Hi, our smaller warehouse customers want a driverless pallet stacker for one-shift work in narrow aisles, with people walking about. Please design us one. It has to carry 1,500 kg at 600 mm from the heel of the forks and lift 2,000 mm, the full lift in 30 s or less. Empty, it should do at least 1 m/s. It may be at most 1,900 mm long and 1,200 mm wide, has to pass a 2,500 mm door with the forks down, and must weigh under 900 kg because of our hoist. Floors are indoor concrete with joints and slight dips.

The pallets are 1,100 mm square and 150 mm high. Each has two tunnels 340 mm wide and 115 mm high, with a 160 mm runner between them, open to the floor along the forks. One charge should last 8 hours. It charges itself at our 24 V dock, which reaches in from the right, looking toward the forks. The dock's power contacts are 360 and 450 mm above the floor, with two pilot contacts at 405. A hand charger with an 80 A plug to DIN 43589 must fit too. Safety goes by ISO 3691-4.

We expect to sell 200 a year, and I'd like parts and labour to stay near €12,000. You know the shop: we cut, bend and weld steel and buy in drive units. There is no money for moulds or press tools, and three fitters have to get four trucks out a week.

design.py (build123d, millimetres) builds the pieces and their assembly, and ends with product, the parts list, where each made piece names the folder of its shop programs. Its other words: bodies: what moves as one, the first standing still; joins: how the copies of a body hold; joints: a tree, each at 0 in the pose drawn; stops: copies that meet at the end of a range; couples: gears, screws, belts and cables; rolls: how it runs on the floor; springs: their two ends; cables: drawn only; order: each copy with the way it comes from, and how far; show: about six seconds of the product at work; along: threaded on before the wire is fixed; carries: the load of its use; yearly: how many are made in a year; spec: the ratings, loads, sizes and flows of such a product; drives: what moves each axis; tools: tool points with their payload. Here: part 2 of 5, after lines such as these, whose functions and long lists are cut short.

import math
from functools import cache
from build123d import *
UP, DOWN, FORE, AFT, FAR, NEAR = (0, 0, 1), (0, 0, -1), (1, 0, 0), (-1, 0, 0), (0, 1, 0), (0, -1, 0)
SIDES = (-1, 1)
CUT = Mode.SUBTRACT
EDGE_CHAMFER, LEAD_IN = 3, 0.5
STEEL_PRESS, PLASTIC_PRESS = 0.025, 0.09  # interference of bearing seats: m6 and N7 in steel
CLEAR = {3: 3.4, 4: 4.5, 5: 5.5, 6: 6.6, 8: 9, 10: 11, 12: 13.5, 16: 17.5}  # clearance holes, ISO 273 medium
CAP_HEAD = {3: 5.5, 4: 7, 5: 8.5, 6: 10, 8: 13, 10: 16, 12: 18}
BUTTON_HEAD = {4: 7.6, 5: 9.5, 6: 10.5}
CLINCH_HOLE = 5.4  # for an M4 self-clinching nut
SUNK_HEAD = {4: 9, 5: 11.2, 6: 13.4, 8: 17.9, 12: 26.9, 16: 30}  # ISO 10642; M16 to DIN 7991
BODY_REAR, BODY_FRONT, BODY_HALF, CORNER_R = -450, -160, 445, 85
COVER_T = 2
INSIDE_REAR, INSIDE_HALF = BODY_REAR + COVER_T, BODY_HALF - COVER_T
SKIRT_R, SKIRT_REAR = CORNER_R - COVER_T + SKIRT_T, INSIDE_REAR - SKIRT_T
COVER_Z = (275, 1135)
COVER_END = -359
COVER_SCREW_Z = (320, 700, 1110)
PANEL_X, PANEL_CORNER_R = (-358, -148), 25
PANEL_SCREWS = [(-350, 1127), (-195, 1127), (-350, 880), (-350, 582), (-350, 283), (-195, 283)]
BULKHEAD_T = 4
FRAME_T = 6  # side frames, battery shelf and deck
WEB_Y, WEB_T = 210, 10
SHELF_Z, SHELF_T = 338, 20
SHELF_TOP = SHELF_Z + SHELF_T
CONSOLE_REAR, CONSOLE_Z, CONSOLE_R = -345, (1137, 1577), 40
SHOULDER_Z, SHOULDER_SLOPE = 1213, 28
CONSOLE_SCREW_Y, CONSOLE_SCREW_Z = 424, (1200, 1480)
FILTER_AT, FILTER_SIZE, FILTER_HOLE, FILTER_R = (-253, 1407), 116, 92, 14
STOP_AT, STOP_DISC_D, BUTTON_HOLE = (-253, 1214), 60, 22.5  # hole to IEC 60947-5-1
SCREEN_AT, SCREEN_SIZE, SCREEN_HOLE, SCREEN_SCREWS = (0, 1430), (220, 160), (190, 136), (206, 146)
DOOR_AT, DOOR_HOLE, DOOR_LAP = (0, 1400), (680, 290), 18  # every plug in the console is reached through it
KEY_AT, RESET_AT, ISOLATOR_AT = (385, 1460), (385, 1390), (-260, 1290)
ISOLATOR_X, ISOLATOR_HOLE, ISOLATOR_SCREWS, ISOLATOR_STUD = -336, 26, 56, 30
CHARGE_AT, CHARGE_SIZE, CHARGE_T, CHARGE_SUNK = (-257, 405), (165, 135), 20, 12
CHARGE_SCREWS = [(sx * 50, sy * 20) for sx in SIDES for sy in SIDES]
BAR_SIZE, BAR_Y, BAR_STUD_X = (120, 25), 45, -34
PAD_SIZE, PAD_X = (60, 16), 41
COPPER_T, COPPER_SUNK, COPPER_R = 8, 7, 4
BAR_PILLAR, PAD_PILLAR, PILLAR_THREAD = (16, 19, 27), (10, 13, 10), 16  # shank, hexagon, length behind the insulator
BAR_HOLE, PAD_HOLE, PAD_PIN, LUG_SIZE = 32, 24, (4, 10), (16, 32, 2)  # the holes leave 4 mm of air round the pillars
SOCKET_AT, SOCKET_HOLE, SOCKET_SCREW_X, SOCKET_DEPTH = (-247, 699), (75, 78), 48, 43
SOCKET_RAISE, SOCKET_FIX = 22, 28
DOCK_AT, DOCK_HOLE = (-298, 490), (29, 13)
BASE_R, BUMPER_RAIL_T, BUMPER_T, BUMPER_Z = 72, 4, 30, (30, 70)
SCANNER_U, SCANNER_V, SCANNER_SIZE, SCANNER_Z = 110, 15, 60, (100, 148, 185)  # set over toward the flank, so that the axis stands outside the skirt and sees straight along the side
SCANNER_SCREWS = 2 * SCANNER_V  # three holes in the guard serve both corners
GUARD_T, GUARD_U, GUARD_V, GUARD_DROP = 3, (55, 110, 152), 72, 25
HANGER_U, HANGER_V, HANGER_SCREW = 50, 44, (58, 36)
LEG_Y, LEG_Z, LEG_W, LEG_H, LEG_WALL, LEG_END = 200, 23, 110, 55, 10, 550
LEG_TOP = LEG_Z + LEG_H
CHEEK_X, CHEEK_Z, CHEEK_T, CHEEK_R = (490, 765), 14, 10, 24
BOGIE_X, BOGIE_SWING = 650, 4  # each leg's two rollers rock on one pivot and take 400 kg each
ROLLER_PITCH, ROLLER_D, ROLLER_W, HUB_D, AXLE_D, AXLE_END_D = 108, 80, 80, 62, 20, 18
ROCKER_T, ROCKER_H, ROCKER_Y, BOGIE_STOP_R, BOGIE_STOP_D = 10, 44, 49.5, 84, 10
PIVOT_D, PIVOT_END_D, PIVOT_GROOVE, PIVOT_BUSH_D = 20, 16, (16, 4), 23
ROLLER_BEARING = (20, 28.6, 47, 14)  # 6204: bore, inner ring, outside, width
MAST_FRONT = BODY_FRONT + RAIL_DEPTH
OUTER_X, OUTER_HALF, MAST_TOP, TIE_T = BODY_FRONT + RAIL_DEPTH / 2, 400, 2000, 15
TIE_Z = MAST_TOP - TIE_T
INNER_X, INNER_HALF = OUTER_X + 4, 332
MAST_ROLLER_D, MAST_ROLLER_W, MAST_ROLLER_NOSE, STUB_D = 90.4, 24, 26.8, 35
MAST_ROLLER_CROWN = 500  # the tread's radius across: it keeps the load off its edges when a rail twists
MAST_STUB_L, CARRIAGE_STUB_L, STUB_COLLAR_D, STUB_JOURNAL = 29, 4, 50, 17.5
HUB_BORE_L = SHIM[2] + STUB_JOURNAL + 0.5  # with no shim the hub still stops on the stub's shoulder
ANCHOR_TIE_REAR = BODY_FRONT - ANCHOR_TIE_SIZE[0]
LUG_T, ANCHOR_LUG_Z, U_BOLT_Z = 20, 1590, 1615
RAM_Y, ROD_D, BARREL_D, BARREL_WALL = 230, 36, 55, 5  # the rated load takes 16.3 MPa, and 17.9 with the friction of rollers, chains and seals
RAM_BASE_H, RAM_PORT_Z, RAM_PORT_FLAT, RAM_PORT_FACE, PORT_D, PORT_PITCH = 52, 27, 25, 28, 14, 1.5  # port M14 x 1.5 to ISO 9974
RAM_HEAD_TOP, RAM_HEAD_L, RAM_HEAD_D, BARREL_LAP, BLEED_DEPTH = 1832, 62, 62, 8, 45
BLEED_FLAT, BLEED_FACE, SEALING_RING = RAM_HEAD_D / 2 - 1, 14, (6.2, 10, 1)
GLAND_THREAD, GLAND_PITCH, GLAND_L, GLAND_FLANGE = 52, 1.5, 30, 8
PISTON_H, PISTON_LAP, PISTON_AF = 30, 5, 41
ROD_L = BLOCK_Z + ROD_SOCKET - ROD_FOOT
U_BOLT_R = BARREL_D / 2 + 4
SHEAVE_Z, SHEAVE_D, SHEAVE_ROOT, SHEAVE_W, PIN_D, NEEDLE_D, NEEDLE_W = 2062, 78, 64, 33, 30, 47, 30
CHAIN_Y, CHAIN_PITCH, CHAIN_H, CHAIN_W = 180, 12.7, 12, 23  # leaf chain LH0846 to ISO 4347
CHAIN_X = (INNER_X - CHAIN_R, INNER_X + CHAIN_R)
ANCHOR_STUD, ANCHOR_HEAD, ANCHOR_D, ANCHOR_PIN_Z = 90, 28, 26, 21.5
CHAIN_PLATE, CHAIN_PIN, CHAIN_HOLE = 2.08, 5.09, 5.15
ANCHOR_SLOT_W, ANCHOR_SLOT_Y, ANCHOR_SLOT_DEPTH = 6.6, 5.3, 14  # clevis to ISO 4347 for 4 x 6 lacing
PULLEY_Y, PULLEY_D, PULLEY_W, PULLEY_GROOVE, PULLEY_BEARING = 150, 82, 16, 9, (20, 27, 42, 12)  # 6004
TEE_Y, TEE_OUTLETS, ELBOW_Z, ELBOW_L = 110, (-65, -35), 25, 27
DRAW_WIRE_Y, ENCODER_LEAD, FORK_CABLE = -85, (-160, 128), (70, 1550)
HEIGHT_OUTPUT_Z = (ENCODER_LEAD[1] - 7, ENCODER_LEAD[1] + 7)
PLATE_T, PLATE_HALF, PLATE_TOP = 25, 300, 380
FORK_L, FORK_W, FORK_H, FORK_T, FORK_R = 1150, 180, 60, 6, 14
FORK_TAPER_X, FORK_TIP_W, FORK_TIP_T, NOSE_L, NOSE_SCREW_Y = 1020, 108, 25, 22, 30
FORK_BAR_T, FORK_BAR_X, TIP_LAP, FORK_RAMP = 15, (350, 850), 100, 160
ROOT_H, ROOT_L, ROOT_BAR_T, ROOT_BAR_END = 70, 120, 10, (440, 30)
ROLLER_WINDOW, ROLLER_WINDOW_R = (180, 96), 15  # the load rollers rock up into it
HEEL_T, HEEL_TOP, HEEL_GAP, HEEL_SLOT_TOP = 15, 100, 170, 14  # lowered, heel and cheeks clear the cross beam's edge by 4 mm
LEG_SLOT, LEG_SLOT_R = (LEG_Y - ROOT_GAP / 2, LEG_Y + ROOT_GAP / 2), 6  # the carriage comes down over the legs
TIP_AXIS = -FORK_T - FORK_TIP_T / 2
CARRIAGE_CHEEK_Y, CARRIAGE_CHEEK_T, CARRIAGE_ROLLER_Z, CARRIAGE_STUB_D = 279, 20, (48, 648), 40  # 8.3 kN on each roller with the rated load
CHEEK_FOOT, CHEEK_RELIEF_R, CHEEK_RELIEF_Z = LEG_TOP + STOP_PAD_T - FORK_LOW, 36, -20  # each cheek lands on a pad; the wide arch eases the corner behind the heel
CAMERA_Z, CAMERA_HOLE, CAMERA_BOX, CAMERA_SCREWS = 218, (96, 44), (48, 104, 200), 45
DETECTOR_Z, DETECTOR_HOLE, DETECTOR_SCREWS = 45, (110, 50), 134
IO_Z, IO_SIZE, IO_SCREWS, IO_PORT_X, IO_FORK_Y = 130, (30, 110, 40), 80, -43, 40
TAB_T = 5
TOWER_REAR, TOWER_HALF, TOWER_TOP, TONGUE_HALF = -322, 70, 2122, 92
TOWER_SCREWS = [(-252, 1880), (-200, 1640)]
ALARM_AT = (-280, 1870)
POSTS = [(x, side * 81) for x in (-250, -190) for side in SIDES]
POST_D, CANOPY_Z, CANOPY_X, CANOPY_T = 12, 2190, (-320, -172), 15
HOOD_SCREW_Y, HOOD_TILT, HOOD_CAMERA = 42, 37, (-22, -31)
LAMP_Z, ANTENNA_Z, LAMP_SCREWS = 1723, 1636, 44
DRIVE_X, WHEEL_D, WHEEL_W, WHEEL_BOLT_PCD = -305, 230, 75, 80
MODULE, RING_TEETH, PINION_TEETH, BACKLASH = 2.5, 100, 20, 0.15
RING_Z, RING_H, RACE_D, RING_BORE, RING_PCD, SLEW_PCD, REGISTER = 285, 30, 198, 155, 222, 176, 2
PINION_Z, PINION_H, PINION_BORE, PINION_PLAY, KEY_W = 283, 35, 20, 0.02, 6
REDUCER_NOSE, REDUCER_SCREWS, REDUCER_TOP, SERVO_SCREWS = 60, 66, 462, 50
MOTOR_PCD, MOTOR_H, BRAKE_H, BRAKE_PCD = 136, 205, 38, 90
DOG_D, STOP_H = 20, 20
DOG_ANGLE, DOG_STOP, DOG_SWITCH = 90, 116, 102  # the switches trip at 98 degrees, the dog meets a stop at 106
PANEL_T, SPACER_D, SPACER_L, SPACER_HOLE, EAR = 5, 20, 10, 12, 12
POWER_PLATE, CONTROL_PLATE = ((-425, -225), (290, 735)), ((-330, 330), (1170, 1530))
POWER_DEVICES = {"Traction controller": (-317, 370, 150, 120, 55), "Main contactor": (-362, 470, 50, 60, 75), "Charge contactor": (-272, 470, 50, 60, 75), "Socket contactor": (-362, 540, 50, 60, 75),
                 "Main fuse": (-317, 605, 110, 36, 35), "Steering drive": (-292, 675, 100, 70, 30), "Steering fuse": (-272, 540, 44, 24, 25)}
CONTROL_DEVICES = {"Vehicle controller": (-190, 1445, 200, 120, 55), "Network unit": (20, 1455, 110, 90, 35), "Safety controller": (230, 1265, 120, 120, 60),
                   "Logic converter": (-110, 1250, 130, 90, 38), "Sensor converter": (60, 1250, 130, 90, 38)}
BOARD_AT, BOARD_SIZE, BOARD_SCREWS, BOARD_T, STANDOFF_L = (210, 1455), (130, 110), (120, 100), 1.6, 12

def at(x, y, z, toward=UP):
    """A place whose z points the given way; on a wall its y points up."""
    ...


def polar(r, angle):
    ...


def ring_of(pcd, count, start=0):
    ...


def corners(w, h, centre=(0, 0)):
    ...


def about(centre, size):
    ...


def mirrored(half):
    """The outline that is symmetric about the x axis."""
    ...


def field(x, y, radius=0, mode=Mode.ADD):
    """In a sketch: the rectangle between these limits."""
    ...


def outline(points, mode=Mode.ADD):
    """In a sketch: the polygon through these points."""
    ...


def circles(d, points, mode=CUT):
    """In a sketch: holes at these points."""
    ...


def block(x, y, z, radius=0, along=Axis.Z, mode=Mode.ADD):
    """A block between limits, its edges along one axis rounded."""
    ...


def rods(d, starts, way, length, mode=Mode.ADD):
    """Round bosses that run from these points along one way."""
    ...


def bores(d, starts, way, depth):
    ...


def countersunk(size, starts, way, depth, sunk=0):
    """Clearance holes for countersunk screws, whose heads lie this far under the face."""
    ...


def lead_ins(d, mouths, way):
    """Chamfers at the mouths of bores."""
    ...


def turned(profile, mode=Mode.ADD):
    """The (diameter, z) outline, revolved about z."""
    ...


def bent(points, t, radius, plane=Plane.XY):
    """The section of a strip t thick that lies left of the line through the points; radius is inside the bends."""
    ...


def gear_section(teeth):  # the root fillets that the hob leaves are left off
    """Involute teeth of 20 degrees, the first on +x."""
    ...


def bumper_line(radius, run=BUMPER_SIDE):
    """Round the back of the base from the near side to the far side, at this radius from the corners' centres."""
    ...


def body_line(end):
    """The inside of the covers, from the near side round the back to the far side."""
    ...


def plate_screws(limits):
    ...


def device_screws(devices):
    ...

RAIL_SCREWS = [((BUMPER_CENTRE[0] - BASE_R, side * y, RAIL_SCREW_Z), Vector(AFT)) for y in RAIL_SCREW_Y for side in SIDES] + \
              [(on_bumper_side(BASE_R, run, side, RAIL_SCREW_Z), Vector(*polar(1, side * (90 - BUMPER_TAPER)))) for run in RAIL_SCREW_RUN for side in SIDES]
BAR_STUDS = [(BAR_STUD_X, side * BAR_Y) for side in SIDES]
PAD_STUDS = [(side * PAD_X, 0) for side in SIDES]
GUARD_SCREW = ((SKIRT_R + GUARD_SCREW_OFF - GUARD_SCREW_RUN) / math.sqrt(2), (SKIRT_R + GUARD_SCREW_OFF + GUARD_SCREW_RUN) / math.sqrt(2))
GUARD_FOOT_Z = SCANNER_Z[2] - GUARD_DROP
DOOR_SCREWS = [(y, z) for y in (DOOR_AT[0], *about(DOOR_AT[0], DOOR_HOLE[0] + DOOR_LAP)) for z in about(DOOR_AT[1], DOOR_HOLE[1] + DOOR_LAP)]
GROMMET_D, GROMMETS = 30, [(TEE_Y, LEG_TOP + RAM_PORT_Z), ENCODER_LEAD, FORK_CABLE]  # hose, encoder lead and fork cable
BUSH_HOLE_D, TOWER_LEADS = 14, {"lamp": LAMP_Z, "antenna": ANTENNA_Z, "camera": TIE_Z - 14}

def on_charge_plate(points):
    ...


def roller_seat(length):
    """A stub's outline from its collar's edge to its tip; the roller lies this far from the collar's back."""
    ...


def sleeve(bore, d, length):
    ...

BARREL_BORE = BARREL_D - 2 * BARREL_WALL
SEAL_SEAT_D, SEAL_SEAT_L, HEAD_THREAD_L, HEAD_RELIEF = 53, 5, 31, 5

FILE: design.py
def make_ram_head():
    floor = -HEAD_THREAD_L - HEAD_RELIEF
    with BuildPart() as head:
        turned([(SEAL_SEAT_D + 1, 0), (RAM_HEAD_D, 0), (RAM_HEAD_D, -RAM_HEAD_L), (BARREL_D + 0.3, -RAM_HEAD_L), (BARREL_D + 0.3, BARREL_LAP - RAM_HEAD_L), (BARREL_BORE, BARREL_LAP - RAM_HEAD_L),
                (BARREL_BORE, floor), (GLAND_THREAD + 0.5, floor), (GLAND_THREAD + 0.5, -HEAD_THREAD_L), (GLAND_THREAD, -HEAD_THREAD_L), (GLAND_THREAD, -SEAL_SEAT_L), (SEAL_SEAT_D, -SEAL_SEAT_L), (SEAL_SEAT_D, -1)])
        lead_ins(BARREL_D + 0.3, [(0, 0, -RAM_HEAD_L)], UP)
        block((BLEED_FLAT, RAM_HEAD_D), about(0, RAM_HEAD_D), about(-BLEED_DEPTH, BLEED_FACE), mode=CUT)
        bores(6, [(0, 0, -BLEED_DEPTH)], FORE, RAM_HEAD_D / 2)
    return head.part


WIPER, U_SEAL, BUSH = (44, 6), (44, -12, -5), (40, 15)  # seats for the wiper 36 x 44 x 6, the U-seal 36 x 44 x 6.3 and the bush 36 x 40 x 15
O_GROOVE = (49, 4)


def make_ram_gland():
    bore = ROD_D + 0.4
    with BuildPart() as gland:
        turned([(WIPER[0], GLAND_FLANGE), (RAM_HEAD_D - 2, GLAND_FLANGE), (RAM_HEAD_D, GLAND_FLANGE - 1), (RAM_HEAD_D, 0), (O_GROOVE[0], 0), (O_GROOVE[0], -O_GROOVE[1]), (GLAND_THREAD, -O_GROOVE[1]),
                (GLAND_THREAD, 1.5 - GLAND_L), (GLAND_THREAD - 3, -GLAND_L), (BUSH[0], -GLAND_L), (BUSH[0], BUSH[1] - GLAND_L), (bore, BUSH[1] - GLAND_L), (bore, U_SEAL[1]), (U_SEAL[0], U_SEAL[1]),
                (U_SEAL[0], U_SEAL[2]), (bore, U_SEAL[2]), (bore, GLAND_FLANGE - WIPER[1]), (WIPER[0], GLAND_FLANGE - WIPER[1])])
        lead_ins(WIPER[0], [(0, 0, GLAND_FLANGE)], DOWN)
        lead_ins(BUSH[0], [(0, 0, -GLAND_L)], UP)
        with Locations(*((x, y, GLAND_FLANGE) for x, y in ring_of(53, 2))):  # pin spanner
            Hole(2, 4)
        with Locations(*(at(x, y, GLAND_FLANGE - 4, DOWN) for x, y in ring_of(53, 2))):
            Cone(2, 0, 1.2, align=(Align.CENTER, Align.CENTER, Align.MIN), mode=CUT)
    return gland.part


def make_ram_plunger():
    with BuildPart() as plunger:
        with BuildSketch():
            Circle(ROD_D / 2)
        extrude(amount=ROD_L)
        chamfer(plunger.edges().filter_by(GeomType.CIRCLE), LEAD_IN)
        bores(12, [(0, 0, 0)], UP, 26)
    return plunger.part


def make_ram_piston():  # guides the plunger and ends its stroke; oil passes the flats
    d = BARREL_BORE - 0.4
    with BuildPart() as piston:
        turned([(CLEAR[12], -PISTON_H), (d - 2, -PISTON_H), (d, 1 - PISTON_H), (d, 0), (ROD_D + 0.1, 0), (ROD_D + 0.1, -PISTON_LAP), (CLEAR[12], -PISTON_LAP)])
        lead_ins(ROD_D + 0.1, [(0, 0, 0)], DOWN)
        for side in SIDES:
            block(about(0, d), (side * PISTON_AF / 2, side * d), (-PISTON_H, 0), mode=CUT)
    return piston.part


# ======== Carriage and forks: one weldment

TAB_SCREWS = [(-PLATE_T / 2, y) for y in (DRAW_WIRE_Y, PULLEY_Y)]


def make_carriage_plate():
    with BuildPart() as plate:
        with BuildSketch(Plane.YZ) as face:
            field(about(0, 2 * PLATE_HALF), (-FORK_H, PLATE_TOP), 3)
            field(about(0, 2 * LEG_Y + FORK_W), (-ROOT_H, 0))
            for side in SIDES:
                field([side * y for y in LEG_SLOT], (-ROOT_H - 20, -FORK_T), LEG_SLOT_R, CUT)
            field(about(0, CAMERA_HOLE[0]), about(CAMERA_Z, CAMERA_HOLE[1]), 5, CUT)
            field(about(0, DETECTOR_HOLE[0]), about(DETECTOR_Z, DETECTOR_HOLE[1]), 5, CUT)
        extrude(amount=-PLATE_T)
        bores(6, [(x, y, PLATE_TOP) for x, y in TAB_SCREWS], DOWN, 16)
        bores(5, [(-PLATE_T, y, DETECTOR_Z) for y in about(0, DETECTOR_SCREWS)], FORE, 14)
        bores(5, [(-PLATE_T, y, IO_Z) for y in about(0, IO_SCREWS)], FORE, 14)
    return plate.part


def make_heel_plate():  # doubles the plate where the forks' moment turns the corner
    with BuildPart() as heel:
        with BuildSketch(Plane.YZ.offset(-PLATE_T)):
            field(about(0, 2 * CARRIAGE_CHEEK_Y - CARRIAGE_CHEEK_T), (-ROOT_H, HEEL_TOP))
            field(about(0, HEEL_GAP), (DETECTOR_Z - DETECTOR_HOLE[1] / 2 - 5, HEEL_TOP + 20), 12, CUT)
            for side in SIDES:
                field([side * y for y in LEG_SLOT], (-ROOT_H - 20, HEEL_SLOT_TOP), LEG_SLOT_R, CUT)
        extrude(amount=-HEEL_T)
    return heel.part


def make_carriage_cheek():
    rear, top, heel = INNER_X - 38, CARRIAGE_ROLLER_Z[1] + 42, -PLATE_T - HEEL_T
    arch = heel - CHEEK_RELIEF_R
    with BuildPart() as cheek:
        with BuildSketch(Plane.XZ) as face:
            outline([(-PLATE_T, -ROOT_H), (-PLATE_T, PLATE_TOP - 20), (MAST_FRONT, PLATE_TOP - 20), (INNER_X + 38, top), (rear, top), (rear, CHEEK_FOOT), (arch, CHEEK_FOOT),
                     (heel, CHEEK_RELIEF_Z), (heel, -ROOT_H)])
            fillet(face.vertices().group_by(Axis.Y)[-1], 20)
            fillet(face.vertices().sort_by_distance((rear, CHEEK_FOOT))[0], 5)
            circles(2 * CHEEK_RELIEF_R, [(arch, CHEEK_RELIEF_Z)])
            circles(CARRIAGE_STUB_D + 0.4, [(INNER_X, z) for z in CARRIAGE_ROLLER_Z])
        extrude(amount=CARRIAGE_CHEEK_T / 2, both=True)
    return cheek.part


def make_carriage_stub():
    back = 4 - CARRIAGE_CHEEK_T
    with BuildPart() as stub:
        turned([(0, back), (CARRIAGE_STUB_D - 2, back), (CARRIAGE_STUB_D, back + 1), (CARRIAGE_STUB_D, 0), (STUB_COLLAR_D, 0), *roller_seat(CARRIAGE_STUB_L)])
    return stub.part


def make_chain_lug():
    with BuildPart() as lug:
        with BuildSketch() as plan:
            outline(mirrored([(-PLATE_T, 34), (CHAIN_X[1], 17), (CHAIN_X[1] - 20, 17)]))
            fillet(plan.vertices().group_by(Axis.X)[0], 12)
            circles(CLEAR[16], [(CHAIN_X[1], 0)])
        extrude(amount=LUG_T)
    return lug.part


FORK_FLAT = FORK_W / 2 - FORK_T - FORK_R


def fork_tip_section(half):
    """The tapered end of a fork in plan, from this half width."""
    with BuildSketch() as plan:
        outline(mirrored([(FORK_TAPER_X, half), (FORK_L, FORK_TIP_W / 2)]))
    return plan.sketch


def make_fork():
    half = FORK_W / 2
    with BuildPart() as fork:
        extrude(bent([(half, -FORK_H), (half, 0), (-half, 0), (-half, -FORK_H)], FORK_T, FORK_R, Plane.YZ), FORK_TAPER_X)
        extrude(fork_tip_section(FORK_FLAT), -FORK_T)
        with BuildSketch(Plane.XZ):
            outline([(FORK_TAPER_X - FORK_RAMP, -FORK_H), (FORK_TAPER_X, -FORK_H), (FORK_TAPER_X, -FORK_T - FORK_TIP_T)])
        extrude(amount=half, both=True, mode=CUT)
        block(about(BOGIE_X, ROLLER_WINDOW[0]), about(0, ROLLER_WINDOW[1]), (-FORK_T, 0), ROLLER_WINDOW_R, mode=CUT)
    return fork.part


def make_fork_bar():
    top, (knee, end) = -FORK_T - FORK_R, FORK_BAR_X
    with BuildPart() as bar:
        with BuildSketch(Plane.XZ):
            outline([(0, top), (0, -ROOT_H), (ROOT_L, -ROOT_H), (knee, -FORK_H), (end, top - 16), (end, top)])
        extrude(amount=FORK_BAR_T / 2, both=True)
    return bar.part


def make_root_bar():
    end, depth = ROOT_BAR_END
    with BuildPart() as bar:
        with BuildSketch(Plane.XZ):
            outline([(0, -FORK_T), (0, -ROOT_H), (ROOT_L, -ROOT_H), (end, -depth), (end, -FORK_T)])
        extrude(amount=ROOT_BAR_T / 2, both=True)
    return bar.part


def make_fork_tip():  # widens to the whole fork and leads it into a pallet; its arms reach back into the channel
    with BuildPart() as tip:
        extrude(fork_tip_section(FORK_W / 2), FORK_TIP_T)
        block((FORK_TAPER_X - TIP_LAP, FORK_TAPER_X), about(0, 2 * (FORK_FLAT - 2)), (0, FORK_TIP_T))
        block((FORK_TAPER_X - TIP_LAP - 20, FORK_L - 20), (-42, 42), (0, FORK_TIP_T), 12, mode=CUT)
        bores(12, [(FORK_L, 0, FORK_TIP_T / 2)], AFT, 20)
        bores(5, [(FORK_L, side * NOSE_SCREW_Y, FORK_TIP_T / 2) for side in SIDES], AFT, 14)
    return tip.part


def make_sensor_nose():
    with BuildPart() as nose:
        block((0, NOSE_L), about(0, FORK_TIP_W), (-FORK_T - FORK_TIP_T - 3, 0))
        fillet(nose.edges().filter_by(Axis.Z).group_by(Axis.X)[-1], 14)
        bores(14, [(0, 0, TIP_AXIS)], FORE, NOSE_L)
        bores(CLEAR[5], [(0, side * NOSE_SCREW_Y, TIP_AXIS) for side in SIDES], FORE, NOSE_L)
        bores(10, [(8, side * NOSE_SCREW_Y, TIP_AXIS) for side in SIDES], FORE, NOSE_L)
    return nose.part


def make_camera_box():
    depth, width, height = CAMERA_BOX
    half, t, back = width / 2, 3, -depth
    with BuildPart() as box:
        extrude(bent([(0, half), (back, half), (back, -half), (0, -half)], t, t, Plane.XY.offset(-height)), height - 2 * t)
        extrude(bent([(0, 0), (back, 0), (back, -20)], t, t, Plane.XZ), half - 2 * t - 1, both=True)
        bores(CLEAR[4], [(back, y, CAMERA_Z - PLATE_TOP + 5) for y in about(0, CAMERA_SCREWS)], FORE, t)
    return box.part


def carriage_tab(thread):
    with BuildPart() as tab:
        with BuildSketch():
            field((CHAIN_X[1] - 11, -3), (-11, 11), 5)
            circles(CLEAR[6], [(-PLATE_T / 2, 0)])
            circles(thread, [(CHAIN_X[1], 0)])
        extrude(amount=TAB_T)
    return tab.part


def make_cable_tab():
    return carriage_tab(12)


def make_wire_tab():
    return carriage_tab(5)


# ======== Load rollers and steering

def make_roller_hub():
    w, (_, _, seat, width) = ROLLER_W / 2, ROLLER_BEARING
    with BuildPart() as hub:
        turned(mirrored([(seat - 6, w - width), (seat - STEEL_PRESS, w - width), (seat - STEEL_PRESS, w - LEAD_IN), (seat + 1, w), (HUB_D - 2, w), (HUB_D, w - 1)]))
    return hub.part


def make_roller_axle():  # its collar lies between the bearings, its ends are pressed into the rockers
    inner, shoulder, end = ROLLER_W / 2 - ROLLER_BEARING[3], ROCKER_Y - ROCKER_T / 2, ROCKER_Y + ROCKER_T / 2 - 0.5
    seat, tip = AXLE_D + STEEL_PRESS / 2, AXLE_END_D + 2 * STEEL_PRESS
    with BuildPart() as axle:
        turned(mirrored([(0, end), (tip - 2 * LEAD_IN, end), (tip, end - LEAD_IN), (tip, shoulder), (seat - 0.6, shoulder), (seat, shoulder - 1), (seat, inner), (AXLE_D + 6, inner)]))
    return axle.part


def make_bogie_rocker():  # origin on the pivot; the stop pin stands in the notch at its tail
    nose, tail = (ROLLER_PITCH + ROCKER_H) / 2, -BOGIE_STOP_R - 8
    notch = 2 * polar(BOGIE_STOP_R, BOGIE_SWING)[1] + BOGIE_STOP_D
    with BuildPart() as rocker:
        with BuildSketch(Plane.XZ) as face:
            field((tail, nose), about(0, ROCKER_H))
            fillet(face.vertices().group_by(Axis.X)[-1], ROCKER_H / 2 - 2)
            field((tail - 10, 8 - BOGIE_STOP_R), about(0, notch), 4, CUT)
            circles(PIVOT_BUSH_D, [(0, 0)])
            circles(AXLE_END_D, [(x, 0) for x in about(0, ROLLER_PITCH)])
        extrude(amount=ROCKER_T / 2, both=True)
    return rocker.part


def make_bogie_pivot():  # stops on its shoulder; a screw's dog point stands in the groove
    d, end_d, inner, end = PIVOT_D - 0.03, PIVOT_END_D - 0.03, LEG_W / 2, LEG_W / 2 + CHEEK_T
    root, groove = PIVOT_GROOVE[0], about(CHEEK_T / 2 - end, PIVOT_GROOVE[1])
    with BuildPart() as pivot:
        turned([(0, -end), (d - 1, -end), (d, LEAD_IN - end), (d, groove[0]), (root, groove[0]), (root, groove[1]), (d, groove[1]), (d, inner - 1), (d - 1, inner), (end_d, inner), (end_d, end - 1), (end_d - 2, end), (0, end)])
    return pivot.part


KEYWAY_TO = PINION_BORE / 2 + 2.8  # DIN 6885


def make_steering_pinion():
    with BuildPart() as pinion:
        extrude(gear_section(PINION_TEETH), PINION_H)
        bores(PINION_BORE + PINION_PLAY, [(0, 0, 0)], UP, PINION_H)
        lead_ins(PINION_BORE + PINION_PLAY, [(0, 0, PINION_H)], DOWN)
        block((0, KEYWAY_TO), about(0, KEY_W), (0, PINION_H), mode=CUT)
    return pinion.part


def make_steering_dog():
    return sleeve(8.5, DOG_D, 10)


def make_steering_stop():
    return sleeve(12, DOG_D, STOP_H)


# ======== Covers

def make_rear_cover():
    with BuildPart() as cover:
        extrude(bent(body_line(COVER_END), COVER_T, CORNER_R - COVER_T, Plane.XY.offset(COVER_Z[0])), COVER_Z[1] - COVER_Z[0])
        bores(CLEAR[6], [(BODY_REAR, side * WEB_Y, z) for side in SIDES for z in COVER_SCREW_Z], FORE, COVER_T)
    return cover.part


SOCKET_SCREWS = [(SOCKET_AT[0] + side * SOCKET_SCREW_X, SOCKET_AT[1]) for side in SIDES]


def side_panel(charging):
    with BuildPart() as panel:
        with BuildSketch(Plane.XZ) as face:
            field(PANEL_X, COVER_Z)
            fillet(face.vertices().group_by(Axis.Y)[-1].sort_by(Axis.X)[-1], PANEL_CORNER_R)
            circles(CLEAR[5], PANEL_SCREWS)
            if charging:
                field(about(SOCKET_AT[0], SOCKET_HOLE[0]), about(SOCKET_AT[1], SOCKET_HOLE[1]), 1, CUT)
                field(about(DOCK_AT[0], DOCK_HOLE[0]), about(DOCK_AT[1], DOCK_HOLE[1]), 1, CUT)
                circles(CLEAR[4], SOCKET_SCREWS)
                circles(CLEAR[8], on_charge_plate(CHARGE_SCREWS))
                circles(BAR_HOLE, on_charge_plate(BAR_STUDS))
                circles(PAD_HOLE, on_charge_plate(PAD_STUDS))
        extrude(amount=COVER_T / 2, both=True)
    return panel.part


def make_near_side_panel():
    return side_panel(True)


def make_far_side_panel():
    return side_panel(False)


def make_console_shell():
    low, top = CONSOLE_Z
    line = [(BODY_HALF, low), (BODY_HALF, top), (-BODY_HALF, top), (-BODY_HALF, low)]
    with BuildPart() as shell:
        extrude(bent(line, COVER_T, CONSOLE_R - COVER_T, Plane.YZ.offset(CONSOLE_REAR)), BODY_FRONT - CONSOLE_REAR)
        block(about(FILTER_AT[0], FILTER_HOLE), about(0, 2 * BODY_HALF), about(FILTER_AT[1], FILTER_HOLE), mode=CUT)
        bores(BUTTON_HOLE, [(STOP_AT[0], -BODY_HALF, STOP_AT[1])], FAR, 2 * BODY_HALF)
        block((-305, BODY_FRONT + 20), (-55, 55), (top - COVER_T, top), 10, mode=CUT)  # slides round the tower's harness
    return shell.part


SHOULDER = Plane((CONSOLE_REAR, 0, SHOULDER_Z), x_dir=(math.cos(math.radians(SHOULDER_SLOPE)), 0, math.sin(math.radians(SHOULDER_SLOPE))),
                 z_dir=(-math.sin(math.radians(SHOULDER_SLOPE)), 0, math.cos(math.radians(SHOULDER_SLOPE))))


def shoulder_form():
    """The room under the shoulder, to the outside of its rim."""
    with BuildPart() as form:
        block((BODY_REAR, 0), about(0, 2 * BODY_HALF), CONSOLE_Z, CORNER_R)
        split(bisect_by=Plane.YZ.offset(CONSOLE_REAR), keep=Keep.BOTTOM)
        split(bisect_by=SHOULDER, keep=Keep.BOTTOM)
    return form.part


def make_shoulder_rim():
    walls = [face for face in shoulder_form().faces() if abs(face.normal_at().Z) < 0.01 and face.normal_at().X < 0.5]
    with BuildPart() as rim:
        add(Solid.thicken(Shell(walls), -COVER_T))
    return rim.part

def make_console_wall():
    lid = shoulder_form().faces().filter_by(SHOULDER)[0]
    knee = SHOULDER.from_local_coords((-10, 0, 0))
    with BuildPart() as wall:
        extrude(bent([(knee.X, knee.Z), (CONSOLE_REAR, SHOULDER_Z), (CONSOLE_REAR, SHOULDER_Z + 20)], COVER_T, COVER_T, Plane.XZ), BODY_HALF, both=True)
        extrude(lid.split(Plane(knee, z_dir=SHOULDER.x_dir), Keep.BOTTOM), COVER_T, dir=SHOULDER.z_dir)
        with BuildSketch(Plane.YZ.offset(CONSOLE_REAR)) as face:
            field(about(0, 2 * BODY_HALF), (SHOULDER_Z + 20, CONSOLE_Z[1]))
            fillet(face.vertices().group_by(Axis.Y)[-1], CONSOLE_R)
            field(about(DOOR_AT[0], DOOR_HOLE[0]), about(DOOR_AT[1], DOOR_HOLE[1]), 12, CUT)
            circles(CLINCH_HOLE, DOOR_SCREWS)
            circles(BUTTON_HOLE, [KEY_AT, RESET_AT])
        extrude(amount=-COVER_T)
    return wall.part


def make_console_door():
    with BuildPart() as door:
        with BuildSketch(Plane.YZ):
            field(*(about(centre, size + 2 * DOOR_LAP) for centre, size in zip(DOOR_AT, DOOR_HOLE)), 8)
            field(about(SCREEN_AT[0], SCREEN_HOLE[0]), about(SCREEN_AT[1], SCREEN_HOLE[1]), 1, CUT)
            circles(CLINCH_HOLE, corners(*SCREEN_SCREWS, SCREEN_AT))
            circles(CLEAR[5], DOOR_SCREWS)
            circles(ISOLATOR_HOLE, [ISOLATOR_AT])
        extrude(amount=-COVER_T)
    return door.part


def make_console_lug():
    with BuildPart() as lug:
        with BuildSketch(Plane.YZ):
            field(about(0, 2 * (INSIDE_HALF - CONSOLE_SCREW_Y)), (CONSOLE_SCREW_Z[0] - 20, CONSOLE_SCREW_Z[1] + 20))
            circles(6, [(0, z) for z in CONSOLE_SCREW_Z])
        extrude(amount=-FRAME_T)
    return lug.part


def make_tower_cover():
    front, low = ANCHOR_TIE_REAR - 9, CONSOLE_Z[1] + 1
    line = [(front, TOWER_HALF), (TOWER_REAR, TOWER_HALF), (TOWER_REAR, -TOWER_HALF), (front, -TOWER_HALF)]
    with BuildPart() as cover:
        extrude(bent(line, COVER_T, COVER_T, Plane.XY.offset(low)), TIE_Z - 1 - low)
        bores(CLEAR[6], [(x, -TOWER_HALF, z) for x, z in TOWER_SCREWS], FAR, 2 * TOWER_HALF)
        sound_holes = [(0, 0), *ring_of(16, 6), *ring_of(30, 10)]
        bores(4, [(ALARM_AT[0] + x, -TOWER_HALF, ALARM_AT[1] + z) for x, z in sound_holes], FAR, COVER_T)
        bores(CLEAR[4], [(TOWER_REAR, y, z) for y in about(0, LAMP_SCREWS) for z in (LAMP_Z, ANTENNA_Z)], FORE, COVER_T)
        bores(BUSH_HOLE_D, [(TOWER_REAR, 0, z) for z in TOWER_LEADS.values()], FORE, COVER_T)
    return cover.part


def make_canopy():
    with BuildPart() as canopy:
        with BuildSketch():
            RectangleRounded(CANOPY_X[1] - CANOPY_X[0], 2 * TONGUE_HALF, 6)
        extrude(amount=CANOPY_T)
        chamfer(canopy.edges().group_by(Axis.Z)[-1], EDGE_CHAMFER)
        with Locations(*((x - sum(CANOPY_X) / 2, y, CANOPY_T) for x, y in POSTS)):
            CounterBoreHole(CLEAR[6] / 2, 5.5, 7)
    return canopy.part


def make_canopy_post():
    length = CANOPY_Z - MAST_TOP
    with BuildPart() as post:
        rods(POST_D, [(0, 0, 0)], UP, length)
        bores(6, [(0, 0, 0)], UP, 16)
        bores(6, [(0, 0, length)], DOWN, 16)
    return post.part


HOOD_LENS = Location((HOOD_CAMERA[0], 0, HOOD_CAMERA[1]), (0, 180 + HOOD_TILT, 0))  # z looks down and back


def make_camera_hood():
    """Origin: the middle of the top tie's rear edge."""
    face = lambda x: (x, HOOD_CAMERA[1] - (x - HOOD_CAMERA[0]) * math.tan(math.radians(HOOD_TILT)))
    with BuildPart() as hood:
        with BuildSketch(Plane.XZ):
            outline([(0, 26), (-13, 26), (-36, 8), face(-36), face(0)])
        extrude(amount=50, both=True)
        with Locations(HOOD_LENS):
            Box(24.6, 70.6, 32, mode=CUT)
        screws = [(0, side * HOOD_SCREW_Y, 0) for side in SIDES]
        bores(CLEAR[5], screws, AFT, 36)
        bores(10, [(-8, y, z) for _, y, z in screws], AFT, 28)
        bores(12, [(0, 0, TOWER_LEADS["camera"] - TIE_Z - TIE_T / 2)], AFT, 12)
        middle = (HOOD_LENS * Pos(0, 0, -8)).position
        bores(CLEAR[3], [(middle.X, -50, middle.Z)], FAR, 100)
    return hood.part


def make_scanner_guard():
    """x runs out along the corner's diagonal, from the corner's centre."""
    rear, shoulder, nose = GUARD_U
    top, knee, (screw_u, screw_v) = SCANNER_Z[2], GUARD_V + GUARD_DROP, GUARD_SCREW
    foot, wall = knee + 4, SKIRT_R * math.sqrt(2) + 2
    line = [(-foot, GUARD_FOOT_Z), (-knee, GUARD_FOOT_Z), (-GUARD_V, top), (GUARD_V, top), (knee, GUARD_FOOT_Z), (foot, GUARD_FOOT_Z)]
    with BuildPart() as guard:
        extrude(bent(line, GUARD_T, GUARD_T, Plane.YZ.offset(rear)), shoulder - rear)
        with BuildSketch(Plane.XY.offset(top)):
            with BuildLine():
                brim = ThreePointArc((shoulder, 4 - GUARD_V), (nose, 0), (shoulder, GUARD_V - 4))
                Line(brim @ 0, brim @ 1)
            make_face()
            field((HANGER_U, rear), about(0, 2 * HANGER_V))
        extrude(amount=GUARD_T)
        with BuildSketch(Plane.XY.offset(GUARD_FOOT_Z)):
            for side in SIDES:
                outline([(u, side * v) for u, v in [(wall - foot, foot), (shoulder, foot), (screw_u, screw_v + 14), (wall - screw_v - 6, screw_v + 6)]])
                circles(CLEAR[5], [(screw_u, side * screw_v)])
        extrude(amount=GUARD_T)
        bores(CLEAR[4], [(SCANNER_U, k * SCANNER_SCREWS, top) for k in (-1, 0, 1)], UP, GUARD_T)
        bores(CLEAR[5], [(u, v, top) for u, v in mirrored([HANGER_SCREW])], UP, GUARD_T)
    return guard.part


def make_bumper_rail():
    with BuildPart() as rail:
        extrude(bent(bumper_line(BASE_R), BUMPER_RAIL_T, BASE_R, Plane.XY.offset(BUMPER_Z[0] + 2)), BUMPER_Z[1] - BUMPER_Z[0] - 6)
        for place, out in RAIL_SCREWS:
            countersunk(5, [tuple(Vector(place) + out * BUMPER_RAIL_T)], -out, BUMPER_RAIL_T)
    return rail.part


# ======== Charging contacts and electrical plates

def make_charge_insulator():
    with BuildPart() as plate:
        with BuildSketch():
            RectangleRounded(*CHARGE_SIZE, 25)
        extrude(amount=CHARGE_T)
        chamfer(plate.edges().group_by(Axis.Z)[-1], EDGE_CHAMFER)
        with BuildSketch(Plane.XY.offset(CHARGE_T)):
            with Locations(*((0, y) for _, y in BAR_STUDS)):
                RectangleRounded(BAR_SIZE[0] + 0.6, BAR_SIZE[1] + 0.6, COPPER_R)
            with Locations(*PAD_STUDS):
                RectangleRounded(PAD_SIZE[0] + 0.6, PAD_SIZE[1] + 0.6, COPPER_R)
        extrude(amount=-COPPER_SUNK, mode=CUT)
        with Locations(*((x, y, CHARGE_T) for x, y in CHARGE_SCREWS)):
            CounterBoreHole(CLEAR[6] / 2, 7, CHARGE_SUNK)
        for (shank_d, _, _), studs in ((BAR_PILLAR, BAR_STUDS), (PAD_PILLAR, PAD_STUDS)):
            bores(shank_d + 0.2, [(x, y, 0) for x, y in studs], UP, CHARGE_T)
    return plate.part


def contact(size, stud, stud_x):
    with BuildPart() as copper:
        with BuildSketch():
            RectangleRounded(*size, COPPER_R)
        extrude(amount=COPPER_T)
        countersunk(stud, [(stud_x, 0, COPPER_T)], DOWN, COPPER_T)
    return copper.part


def make_charge_bar():
    return contact(BAR_SIZE, 8, BAR_STUD_X)


def make_charge_pad():
    return contact(PAD_SIZE, 5, 0)


def pillar(size, stud):
    """The stud draws the copper onto the shank's end, metal on metal; the hexagon only traps the insulator. Origin: the insulator's back."""
    (shank_d, flats, length), top = size, CHARGE_T - COPPER_SUNK
    hexagon(flats, 0, -length)
    turned([(0, 0), (shank_d, 0), (shank_d, top - LEAD_IN), (shank_d - 2 * LEAD_IN, top), (0, top)])
    bores(stud, [(0, 0, top)], DOWN, PILLAR_THREAD)


def make_bar_pillar():  # tapped at its inner end for the lug
    with BuildPart() as terminal:
        pillar(BAR_PILLAR, 8)
        bores(8, [(0, 0, -BAR_PILLAR[2])], UP, PILLAR_THREAD)
    return terminal.part


def make_pad_pillar():  # ends in a pin for a 4 mm bullet socket
    (d, length), root = PAD_PIN, -PAD_PILLAR[2]
    with BuildPart() as terminal:
        pillar(PAD_PILLAR, 5)
        turned([(0, root), (d, root), (d, root - length + 1), (d - 2, root - length), (0, root - length)])
    return terminal.part


def make_socket_bracket():
    """Origin: the middle of the opening, on the inside of the panel."""
    half, ear = SOCKET_HOLE[0] / 2, SOCKET_SCREW_X + 9
    line = [(-ear, 0), (-half, 0), (-half, SOCKET_DEPTH), (half, SOCKET_DEPTH), (half, 0), (ear, 0)]
    with BuildPart() as bracket:
        extrude(bent(line, COVER_T, COVER_T), SOCKET_HOLE[1] / 2 + 5, both=True)
        bores(CLINCH_HOLE, [(side * SOCKET_SCREW_X, 0, 0) for side in SIDES], FAR, COVER_T)
        block((-21, 21), (SOCKET_DEPTH, SOCKET_DEPTH + COVER_T), about(SOCKET_RAISE, 24), 6, Axis.Y, CUT)
        bores(CLEAR[4], [(side * SOCKET_FIX, SOCKET_DEPTH, SOCKET_RAISE) for side in SIDES], FAR, COVER_T)
    return bracket.part


def make_socket_shelf():  # closes the recess above and below
    with BuildPart() as shelf:
        with BuildSketch() as plan:
            field(about(0, SOCKET_HOLE[0]), (0, SOCKET_DEPTH))
            fillet(plan.vertices().group_by(Axis.Y)[-1], COVER_T)
        extrude(amount=COVER_T / 2, both=True)
    return shelf.part


def electrical_plate(limits, devices, standoffs=()):
    with BuildPart() as plate:
        with BuildSketch(Plane.YZ):
            field(*limits, 6)
            circles(CLEAR[6], plate_screws(limits))
            circles(5, device_screws(devices))
            if standoffs:
                circles(4.2, standoffs)
        extrude(amount=PANEL_T)
    return plate.part


def make_power_plate():
    return electrical_plate(POWER_PLATE, POWER_DEVICES)


def make_control_plate():
    return electrical_plate(CONTROL_PLATE, CONTROL_DEVICES, corners(*BOARD_SCREWS, BOARD_AT))


def make_plate_spacer():  # its spigot is welded into the bulkhead; tapped M6
    spigot, end = SPACER_HOLE - 0.2, 1 - BULKHEAD_T
    with BuildPart() as spacer:
        turned([(6, end), (spigot - 1, end), (spigot, end + LEAD_IN), (spigot, 0), (SPACER_D, 0), (SPACER_D, SPACER_L), (6, SPACER_L)])
    return spacer.part


def make_coil_board():
    with BuildPart() as board:
        with BuildSketch():
            Rectangle(*BOARD_SIZE)
            circles(3.2, corners(*BOARD_SCREWS))
        extrude(amount=BOARD_T)
    return board.part


# ======== Standard fasteners and bearings

def hexagon(across_flats, z, height, mode=Mode.ADD):
    with BuildSketch(Plane.XY.offset(z)) as section:
        RegularPolygon(across_flats / 2, 6, major_radius=False)
    extrude(section.sketch, height, mode=mode)


def shank(d, length):
    return [(d, 0.1 * d - length), (0.8 * d, -length), (0, -length)]


@cache
def make_cap_screw(d, length):  # ISO 4762
    with BuildPart() as screw:
        turned([(0, d), (0.9 * CAP_HEAD[d], d), (CAP_HEAD[d], 0.9 * d), (CAP_HEAD[d], 0), (d, 0), *shank(d, length)])
        hexagon(0.8 * d, d, -0.55 * d, CUT)
    return screw.part


@cache
def make_button_screw(d, length):  # ISO 7380
    head, high = BUTTON_HEAD[d], 0.55 * d
    with BuildPart() as screw:
        turned([(0, high), (0.45 * head, high), (0.9 * head, 0.4 * high), (head, 0.15 * high), (head, 0), (d, 0), *shank(d, length)])
        hexagon(0.6 * d, high, -0.6 * high, CUT)
    return screw.part


@cache
def make_sunk_screw(d, length):  # ISO 10642
    with BuildPart() as screw:
        turned([(0, 0), (SUNK_HEAD[d], 0), (d, (d - SUNK_HEAD[d]) / 2), *shank(d, length)])
        hexagon(0.62 * d, 0, -0.35 * d, CUT)
    return screw.part


@cache
def make_set_screw(d, length):  # ISO 4026
    with BuildPart() as screw:
        turned([(0, 0), (d, 0), *shank(d, length)])
        hexagon(0.5 * d, 0, -0.39 * length, CUT)
    return screw.part


DOG_SCREW = (16, 3.5, 2.5)


def make_dog_screw():  # ISO 4028 M5
    length, d, dog = DOG_SCREW
    with BuildPart() as screw:
        turned([(0, 0), (5, 0), (5, dog + 0.75 - length), (d, dog - length), (d, -length), (0, -length)])
        hexagon(2.5, 0, -3, CUT)
    return screw.part


def make_dowel(d, length):  # ISO 2338
    with BuildPart() as pin:
        turned([(0, 0), (0.8 * d, 0), (d, 0.1 * d), (d, length - 0.1 * d), (0.8 * d, length), (0, length)])
    return pin.part


def make_ring_lug():  # its barrel points along x
    d, reach, t = LUG_SIZE
    with BuildPart() as lug:
        with BuildSketch():
            Circle(d / 2)
            field((0, reach / 2 + 2), about(0, 8))
            Circle(4.2, mode=CUT)
        extrude(amount=t)
        rods(8.5, [(reach / 2, 0, 4.25)], FORE, reach / 2)
    return lug.part


@cache
def make_hex_bolt(length):  # ISO 4017 M10
    with BuildPart() as bolt:
        turned([(0, 0), (10, 0), *shank(10, length)])
        hexagon(16, 0, 6.4)
    return bolt.part


NUT = {8: (13, 6.8), 16: (24, 14.8)}


@cache
def make_nut(d):  # ISO 4032
    with BuildPart() as nut:
        hexagon(NUT[d][0], 0, NUT[d][1])
        bores(d, [(0, 0, 0)], UP, NUT[d][1])
    return nut.part


def make_lock_nut():  # ISO 7040 M8
    d, height = 8, 9.2
    flats, body = NUT[d]
    with BuildPart() as nut:
        hexagon(flats, 0, body)
        turned([(0, body), (0.94 * flats, body), (0.8 * flats, height), (0, height)])
        bores(d, [(0, 0, 0)], UP, height)
    return nut.part


def make_clinch_nut():  # M4
    with BuildPart() as nut:
        turned([(4, -0.9), (CLINCH_HOLE, -0.9), (CLINCH_HOLE, 0), (7.9, 0), (7.9, 2), (4, 2)])
    return nut.part


CLIP_Z, CLIP_T = ANCHOR_D + 0.2, 0.7


def make_anchor_pin():  # secured by head and clip; origin under the head
    d, groove = CHAIN_PIN, CLIP_Z + CLIP_T + 0.05
    with BuildPart() as pin:
        turned([(0, -1.5), (8, -1.5), (8, 0), (d, 0), (d, CLIP_Z), (4, CLIP_Z), (4, groove), (d, groove), (d, groove + 1), (4, groove + 1.5), (0, groove + 1.5)])
    return pin.part


def make_e_clip():  # DIN 6799, groove 4
    with BuildPart() as clip:
        with BuildSketch():
            Circle(4.5)
            Circle(2, mode=CUT)
            field((0, 5), about(0, 3.3), mode=CUT)
        extrude(amount=CLIP_T)
    return clip.part


def make_inner_ring(bearing):
    return sleeve(bearing[0], bearing[1], bearing[3])


def make_outer_ring(bearing):
    return sleeve(bearing[1] + 0.6, bearing[2], bearing[3])


def make_cable_gland():
    with BuildPart() as gland:
        turned([(8, -8), (12, -8), (12, 5.5), (16.7, 5.5), (16.7, 16), (12, 22), (8, 22)])
        hexagon(15, 0, 3.5)
        bores(8, [(0, 0, 0)], UP, 4)
    return gland.part


def make_grommet():
    w = BULKHEAD_T / 2
    with BuildPart() as grommet:
        turned([(21, w + 2), (GROMMET_D + 6, w + 2), (GROMMET_D + 8, w), (GROMMET_D, w), (GROMMET_D, -w), (GROMMET_D + 2, -w), (GROMMET_D - 2, -w - 3), (21, -w - 3)])
    return grommet.part


def make_cable_bush(wall):
    with BuildPart() as bush:
        turned([(9, 0), (BUSH_HOLE_D + 0.3, 0), (BUSH_HOLE_D + 0.3, wall), (18, wall), (18, wall + 2), (9, wall + 2)])
    return bush.part


def make_o_ring():
    with BuildPart() as ring:
        Torus((O_GROOVE[0] + 2.5) / 2, 1.25)
    return ring.part


def make_u_seal():
    with BuildPart() as seal:
        turned([(ROD_D + 0.2, 6.3), (U_SEAL[0] - 0.2, 6.3), (U_SEAL[0] + 0.6, 0), (U_SEAL[0] - 2.4, 0), (ROD_D + 4, 3.5), (ROD_D + 2.4, 0), (ROD_D - 0.6, 0)])
    return seal.part


def make_wiper():
    with BuildPart() as wiper:
        turned([(ROD_D + 2, 0), (WIPER[0], 0), (WIPER[0], WIPER[1]), (ROD_D + 4, WIPER[1]), (ROD_D + 1, WIPER[1] + 1), (ROD_D - 0.3, WIPER[1] + 1)])
    return wiper.part


def make_lifting_eye():  # DIN 580 M12
    with BuildPart() as eye:
        turned([(0, 10), (24, 10), (30, 5), (30, 0), (12, 0), *shank(12, 20)])
        with Locations(at(0, 0, 28, FORE)):
            Torus(21, 6)
    return eye.part


U_BOLT_LEG = INNER_X - ANCHOR_TIE_REAR + 12


def make_u_bolt():
    with BuildPart() as bolt:
        with BuildLine() as path:
            bow = CenterArc((0, 0), U_BOLT_R, -90, 180)
            for end in (bow @ 0, bow @ 1):
                Line(end, end + Vector(-U_BOLT_LEG, 0))
        with BuildSketch(at(-U_BOLT_LEG, U_BOLT_R, 0, FORE)):
            Circle(4)
        sweep(path=path.wire())
    return bolt.part


# ======== Bought units of the mast

NEEDLE_BEARING = (PIN_D, 38, NEEDLE_D, NEEDLE_W)  # NA6906


def make_mast_roller_hub():  # its side thrust roller is drawn fast to it
    with BuildPart() as hub:
        turned([(STUB_D, 0), (60, 0), (60, MAST_ROLLER_W), (0, MAST_ROLLER_W), (0, HUB_BORE_L), (STUB_D, HUB_BORE_L)])
        rods(6, [(-9, 0, MAST_ROLLER_NOSE - 3)], FORE, 18)
    return hub.part


def make_mast_roller_ring():
    bore, r, w = 60.2 / 2, MAST_ROLLER_D / 2, MAST_ROLLER_W
    edge = r - (w / 2 - 2) ** 2 / (2 * MAST_ROLLER_CROWN)
    with BuildPart() as ring:
        with BuildSketch(Plane.XZ):
            with BuildLine():
                tread = ThreePointArc((edge, 2), (r, w / 2), (edge, w - 2))
                Polyline(tread @ 1, (r - 2, w), (bore, w), (bore, 0), (r - 2, 0), tread @ 0)
            make_face()
        revolve(axis=Axis.Z)
    return ring.part


CHAIN_END_LINKS = 5


def make_chain_end():
    """The last links of a leaf chain, up from the anchor's pin."""
    with BuildPart() as chain:
        for k in range(CHAIN_END_LINKS):
            with BuildSketch(Plane.XZ) as link:
                with Locations((0, (k + 0.5) * CHAIN_PITCH)):
                    SlotCenterToCenter(CHAIN_PITCH, CHAIN_H, rotation=90)
            packs = [(0, 2), (-9.6, 1), (9.6, 1)] if k % 2 else [(side * ANCHOR_SLOT_Y, 3) for side in SIDES]
            for y, plates in packs:
                extrude(Pos(0, y, 0) * link.sketch, plates * CHAIN_PLATE / 2, both=True)
        rods(CHAIN_PIN, [(0, -CHAIN_W / 2 - 0.5, k * CHAIN_PITCH) for k in range(1, CHAIN_END_LINKS + 1)], FAR, CHAIN_W + 1)
        bores(CHAIN_HOLE, [(0, -CHAIN_W / 2, 0)], FAR, CHAIN_W)
    return chain.part


def make_burst_valve():  # its banjo turns the port upward, however the ram stands
    with BuildPart() as valve:
        turned([(0, -10), (PORT_D, -10), (PORT_D, 0), (24, 0), (24, ELBOW_Z + 10), (0, ELBOW_Z + 10)])
        hexagon(19, ELBOW_Z + 10, 6)
        rods(18, [(0, 0, ELBOW_Z)], FAR, ELBOW_L)
        bores(6, [(0, 0, -10)], UP, ELBOW_Z + 14)
        bores(6, [(0, 0, ELBOW_Z)], FAR, ELBOW_L)
    return valve.part


def make_hose_tee():  # inlet at the back, two outlets on top
    outlets = [(0, y, RAM_PORT_Z) for y in TEE_OUTLETS]
    with BuildPart() as tee:
        block((-14, 14), (TEE_OUTLETS[0] - 15, 20), (0, RAM_PORT_Z + 13), 3)
        block((14, 30), (-20, 20), (0, 6), 3)
        block((10, 20), (-20, 20), (0, 6))
        rods(18, outlets, UP, ELBOW_L)
        rods(18, [(0, 0, RAM_PORT_Z)], AFT, 28)
        bores(8, [(0, 5, RAM_PORT_Z)], NEAR, 10 - TEE_OUTLETS[0])
        bores(6, outlets, UP, ELBOW_L)
        bores(6, [(0, 0, RAM_PORT_Z)], AFT, 28)
        bores(CLEAR[6], [(22, dy, 0) for dy in (-12, 12)], UP, 6)
    return tee.part


def make_draw_wire_encoder():  # the wire leaves at the origin's x and y
    with BuildPart() as encoder:
        block((-24, 8), (-56, 56), (0, 4))
        block((-24, 8), (-38, 38), (4, 76), 10, Axis.X)
        rods(12, [(0, 0, 76)], UP, 10)
        rods(12, [(-10, -38, z - LEG_TOP) for z in HEIGHT_OUTPUT_Z], NEAR, 10)
        bores(CLEAR[5], [(-10, dy, 0) for dy in (-48, 48)], UP, 4)
    return encoder.part


def make_wire_end():
    with BuildPart() as end:
        turned([(0, 8), (5, 8), (5, 0), (9, 0), (9, -8), (4, -16), (0, -16)])
    return end.part


def make_limit_switch(pitch, width, depth):
    """Origin: between its two screws, on the face that it is drawn against."""
    with BuildPart() as switch:
        block(about(0, pitch + 14), about(0, width), (0, depth), 2)
        bores(4, [(x, 0, 0) for x in about(0, pitch)], UP, 12)
    return switch.part


# ======== Drive unit, casters and power unit

AXLE_Z = WHEEL_D / 2
WHEEL_BOLTS = [(x, AXLE_Z + z) for x, z in ring_of(WHEEL_BOLT_PCD, 5, 90)]
RING_SCREWS = ring_of(RING_PCD, 8, DOG_ANGLE)
MOTOR_SCREWS = ring_of(MOTOR_PCD, 4, 45)
MOTOR_TOP = RING_Z + MOTOR_H
ENCODER_Z, ENCODER_H, ENCODER_SCREWS = MOTOR_TOP + BRAKE_H, 30, 68
MOTOR_PLUGS, BRAKE_PLUG, ENCODER_PLUGS, PORT_H = [(x, 72, 209) for x in (-18, 0, 18)], polar(40, 210), [polar(18, 290), polar(18, 350)], 8
BOOST_PORT, BOOST_H, PILOT_PORT_L = polar(41, 330), 18, 12


LAY_Y, LAY_Z, CROWN_WHEEL = 70, (246, 266), (114, 79, 90)  # the upright shaft between the helical and the bevel stage


def make_gearbox_housing():
    crown_d, crown_front, crown_back = CROWN_WHEEL
    with BuildPart() as housing:
        rods(240, [(0, 0, RING_Z)], DOWN, 14)
        rods(120, [(0, y, WHEEL_D + 8) for y in (0, LAY_Y)], UP, RING_Z - WHEEL_D - 12)
        block((-46, 46), (44, 104), (AXLE_Z, WHEEL_D + 8), 14)
        for d, y, length in ((130, 44, 60), (108, 104, 6), (108, 21, 23)):
            rods(d, [(0, y, AXLE_Z)], FAR, length)
        bores(45.2, [(0, 21, AXLE_Z)], FAR, 82)
        bores(crown_d + 2, [(0, crown_front - 20, AXLE_Z)], FAR, crown_back - crown_front + 21)
        bores(110, [(0, LAY_Y, LAY_Z[0] - 0.2)], UP, LAY_Z[1] - LAY_Z[0] + 0.4)
        bores(20.2, [(0, LAY_Y, LAY_Z[0])], DOWN, 90)
        bores(80.1, [(0, 0, RING_Z)], DOWN, 4)
        bores(32.2, [(0, 0, RING_Z)], DOWN, 40)
        bores(8, [(x, y, RING_Z) for x, y in RING_SCREWS], DOWN, 14)
        bores(6, [(x, y, RING_Z) for x, y in MOTOR_SCREWS], DOWN, 12)
    return housing.part


def make_gearbox_output():
    crown_d, crown_front, crown_back = CROWN_WHEEL
    with BuildPart() as shaft:
        rods(45, [(0, -6, AXLE_Z)], FAR, 108.5)
        rods(104, [(0, 6, AXLE_Z)], FAR, 14.5)
        rods(crown_d, [(0, crown_front, AXLE_Z)], FAR, crown_back - crown_front)
        bores(10, [(x, 6, z) for x, z in WHEEL_BOLTS], FAR, 15)
    return shaft.part


def make_gearbox_layshaft():
    rim, wheel_d = AXLE_Z + CROWN_WHEEL[0] / 2, 107
    with BuildPart() as shaft:
        turned([(0, rim - 18), (12, rim - 18), (17, rim), (17, rim + 3), (20, rim + 3), (20, LAY_Z[0]), (wheel_d, LAY_Z[0]), (wheel_d, LAY_Z[1]), (0, LAY_Z[1])])
    return shaft.part


def make_gearbox_input():
    with BuildPart() as hub:
        rods(32, [(0, 0, RING_Z - 5)], DOWN, 34.5)
        bores(19, [(0, 0, RING_Z)], DOWN, 33)
        block((0, 12.2), about(0, KEY_W), (RING_Z - 33, RING_Z), mode=CUT)
    return hub.part


def make_wheel_hub():
    w = WHEEL_W / 2
    with BuildPart() as hub:
        turned([(45.1, -8), (140, -8), (156, -w), (180, -w), (180, w), (156, w), (140, 6), (45.1, 6)])
        bores(CLEAR[10], [(x, y, -8) for x, y in ring_of(WHEEL_BOLT_PCD, 5, 90)], UP, 14)
    return hub.part


def make_tyre(bore, d, width):
    with BuildPart() as tyre:
        turned(mirrored([(bore, width / 2), (d - 6, width / 2), (d, width / 2 - 4)]))
    return tyre.part


def make_traction_stator():
    with BuildPart() as motor:
        fins = [p for z in range(50, 130, 12) for p in ((118, z), (108, z), (108, z + 6), (118, z + 6))]
        turned([(19.2, -3), (80, -3), (80, 0), (150, 0), (150, 12), (118, 12), *fins, (118, MOTOR_H), (15.2, MOTOR_H), (15.2, 165), (65, 165), (65, 30), (19.2, 30)])
        block((-30, 30), (50, 88), (140, 195), 5)
        rods(15, MOTOR_PLUGS, DOWN, 14)
        bores(CLEAR[6], [(x, y, 0) for x, y in MOTOR_SCREWS], UP, 12)
        bores(5, [(x, y, MOTOR_H) for x, y in ring_of(BRAKE_PCD, 3, 30)], DOWN, 12)
    return motor.part


def make_traction_rotor():
    top = MOTOR_H + BRAKE_H + 20
    with BuildPart() as rotor:
        turned([(0, -32), (19, -32), (19, 30.5), (30, 30.5), (30, 45), (64, 45), (64, 150), (30, 150), (30, 164.5), (15, 164.5), (15, top), (0, top)])
        block((0, 12), about(0, KEY_W), (-30, -8))
        block((6, 8), (-8, 8), (MOTOR_H + 2, top), mode=CUT)
    return rotor.part


def make_brake_body():
    with BuildPart() as brake:
        turned([(76, 0), (104, 0), (104, BRAKE_H), (20, BRAKE_H), (20, 12), (76, 12)])
        bores(CLEAR[5], [(x, y, 0) for x, y in ring_of(BRAKE_PCD, 3, 30)], UP, BRAKE_H)
        bores(3, [(x, 0, BRAKE_H) for x in about(0, ENCODER_SCREWS)], DOWN, 8)
        rods(10, [(*BRAKE_PLUG, BRAKE_H)], UP, PORT_H)
        rods(18, [(*BOOST_PORT, BRAKE_H)], UP, BOOST_H)  # the piston that adds the rams' pressure to the springs
    return brake.part


def make_flatted_hub(d, z, height):
    """A disc whose bore takes the flat of the motor's shaft."""
    with BuildPart() as hub:
        with BuildSketch(Plane.XY.offset(z)):
            Circle(d / 2)
            Circle(7.5, mode=CUT)
            field((6, 9), (-6, 6))
        extrude(amount=height)
    return hub.part


def make_encoder_body():
    with BuildPart() as encoder:
        rods(56, [(0, 0, 0)], UP, ENCODER_H)
        block(about(0, ENCODER_SCREWS + 10), (-6, 6), (0, 2))
        rods(10, [(x, y, ENCODER_H) for x, y in ENCODER_PLUGS], UP, PORT_H)
        bores(24.2, [(0, 0, 0)], UP, 22)
        bores(CLEAR[3], [(x, 0, 0) for x in about(0, ENCODER_SCREWS)], UP, 2)
    return encoder.part


def make_slewing_gear():
    with BuildPart() as ring:
        extrude(gear_section(RING_TEETH), RING_H)
        bores(RACE_D + 0.2, [(0, 0, 0)], UP, RING_H)
        bores(CLEAR[8], [(x, y, 0) for x, y in RING_SCREWS], UP, RING_H)
        bores(14, [(x, y, RING_H) for x, y in RING_SCREWS[1:]], DOWN, 9)
    return ring.part


def make_slewing_ring():
    top = SHELF_Z + REGISTER - RING_Z
    with BuildPart() as ring:
        turned([(RING_BORE, 4), (RACE_D, 4), (RACE_D, top - 0.5), (RACE_D - 1, top), (RING_BORE, top)])
        bores(8, [(x, y, top) for x, y in ring_of(SLEW_PCD, 8, 22.5)], DOWN, 22)
    return ring.part


def make_reducer_housing():
    with BuildPart() as housing:
        rods(REDUCER_NOSE, [(0, 0, SHELF_TOP)], DOWN, 36)
        chamfer(housing.edges().sort_by(Axis.Z)[0], 2 * LEAD_IN)
        block(about(0, 80), about(0, 80), (SHELF_TOP, SHELF_TOP + 10), 6)
        rods(76, [(0, 0, SHELF_TOP + 10)], UP, 75)
        block(about(0, 60), about(0, 60), (SHELF_TOP + 85, REDUCER_TOP), 4)
        bores(28.2, [(0, 0, SHELF_TOP - 36)], UP, 80)
        bores(24.2, [(0, 0, REDUCER_TOP)], DOWN, 60)
        bores(CLEAR[6], [(x, y, SHELF_TOP) for x, y in corners(REDUCER_SCREWS, REDUCER_SCREWS)], UP, 10)
        bores(4, [(x, y, REDUCER_TOP) for x, y in corners(SERVO_SCREWS, SERVO_SCREWS)], DOWN, 12)
    return housing.part
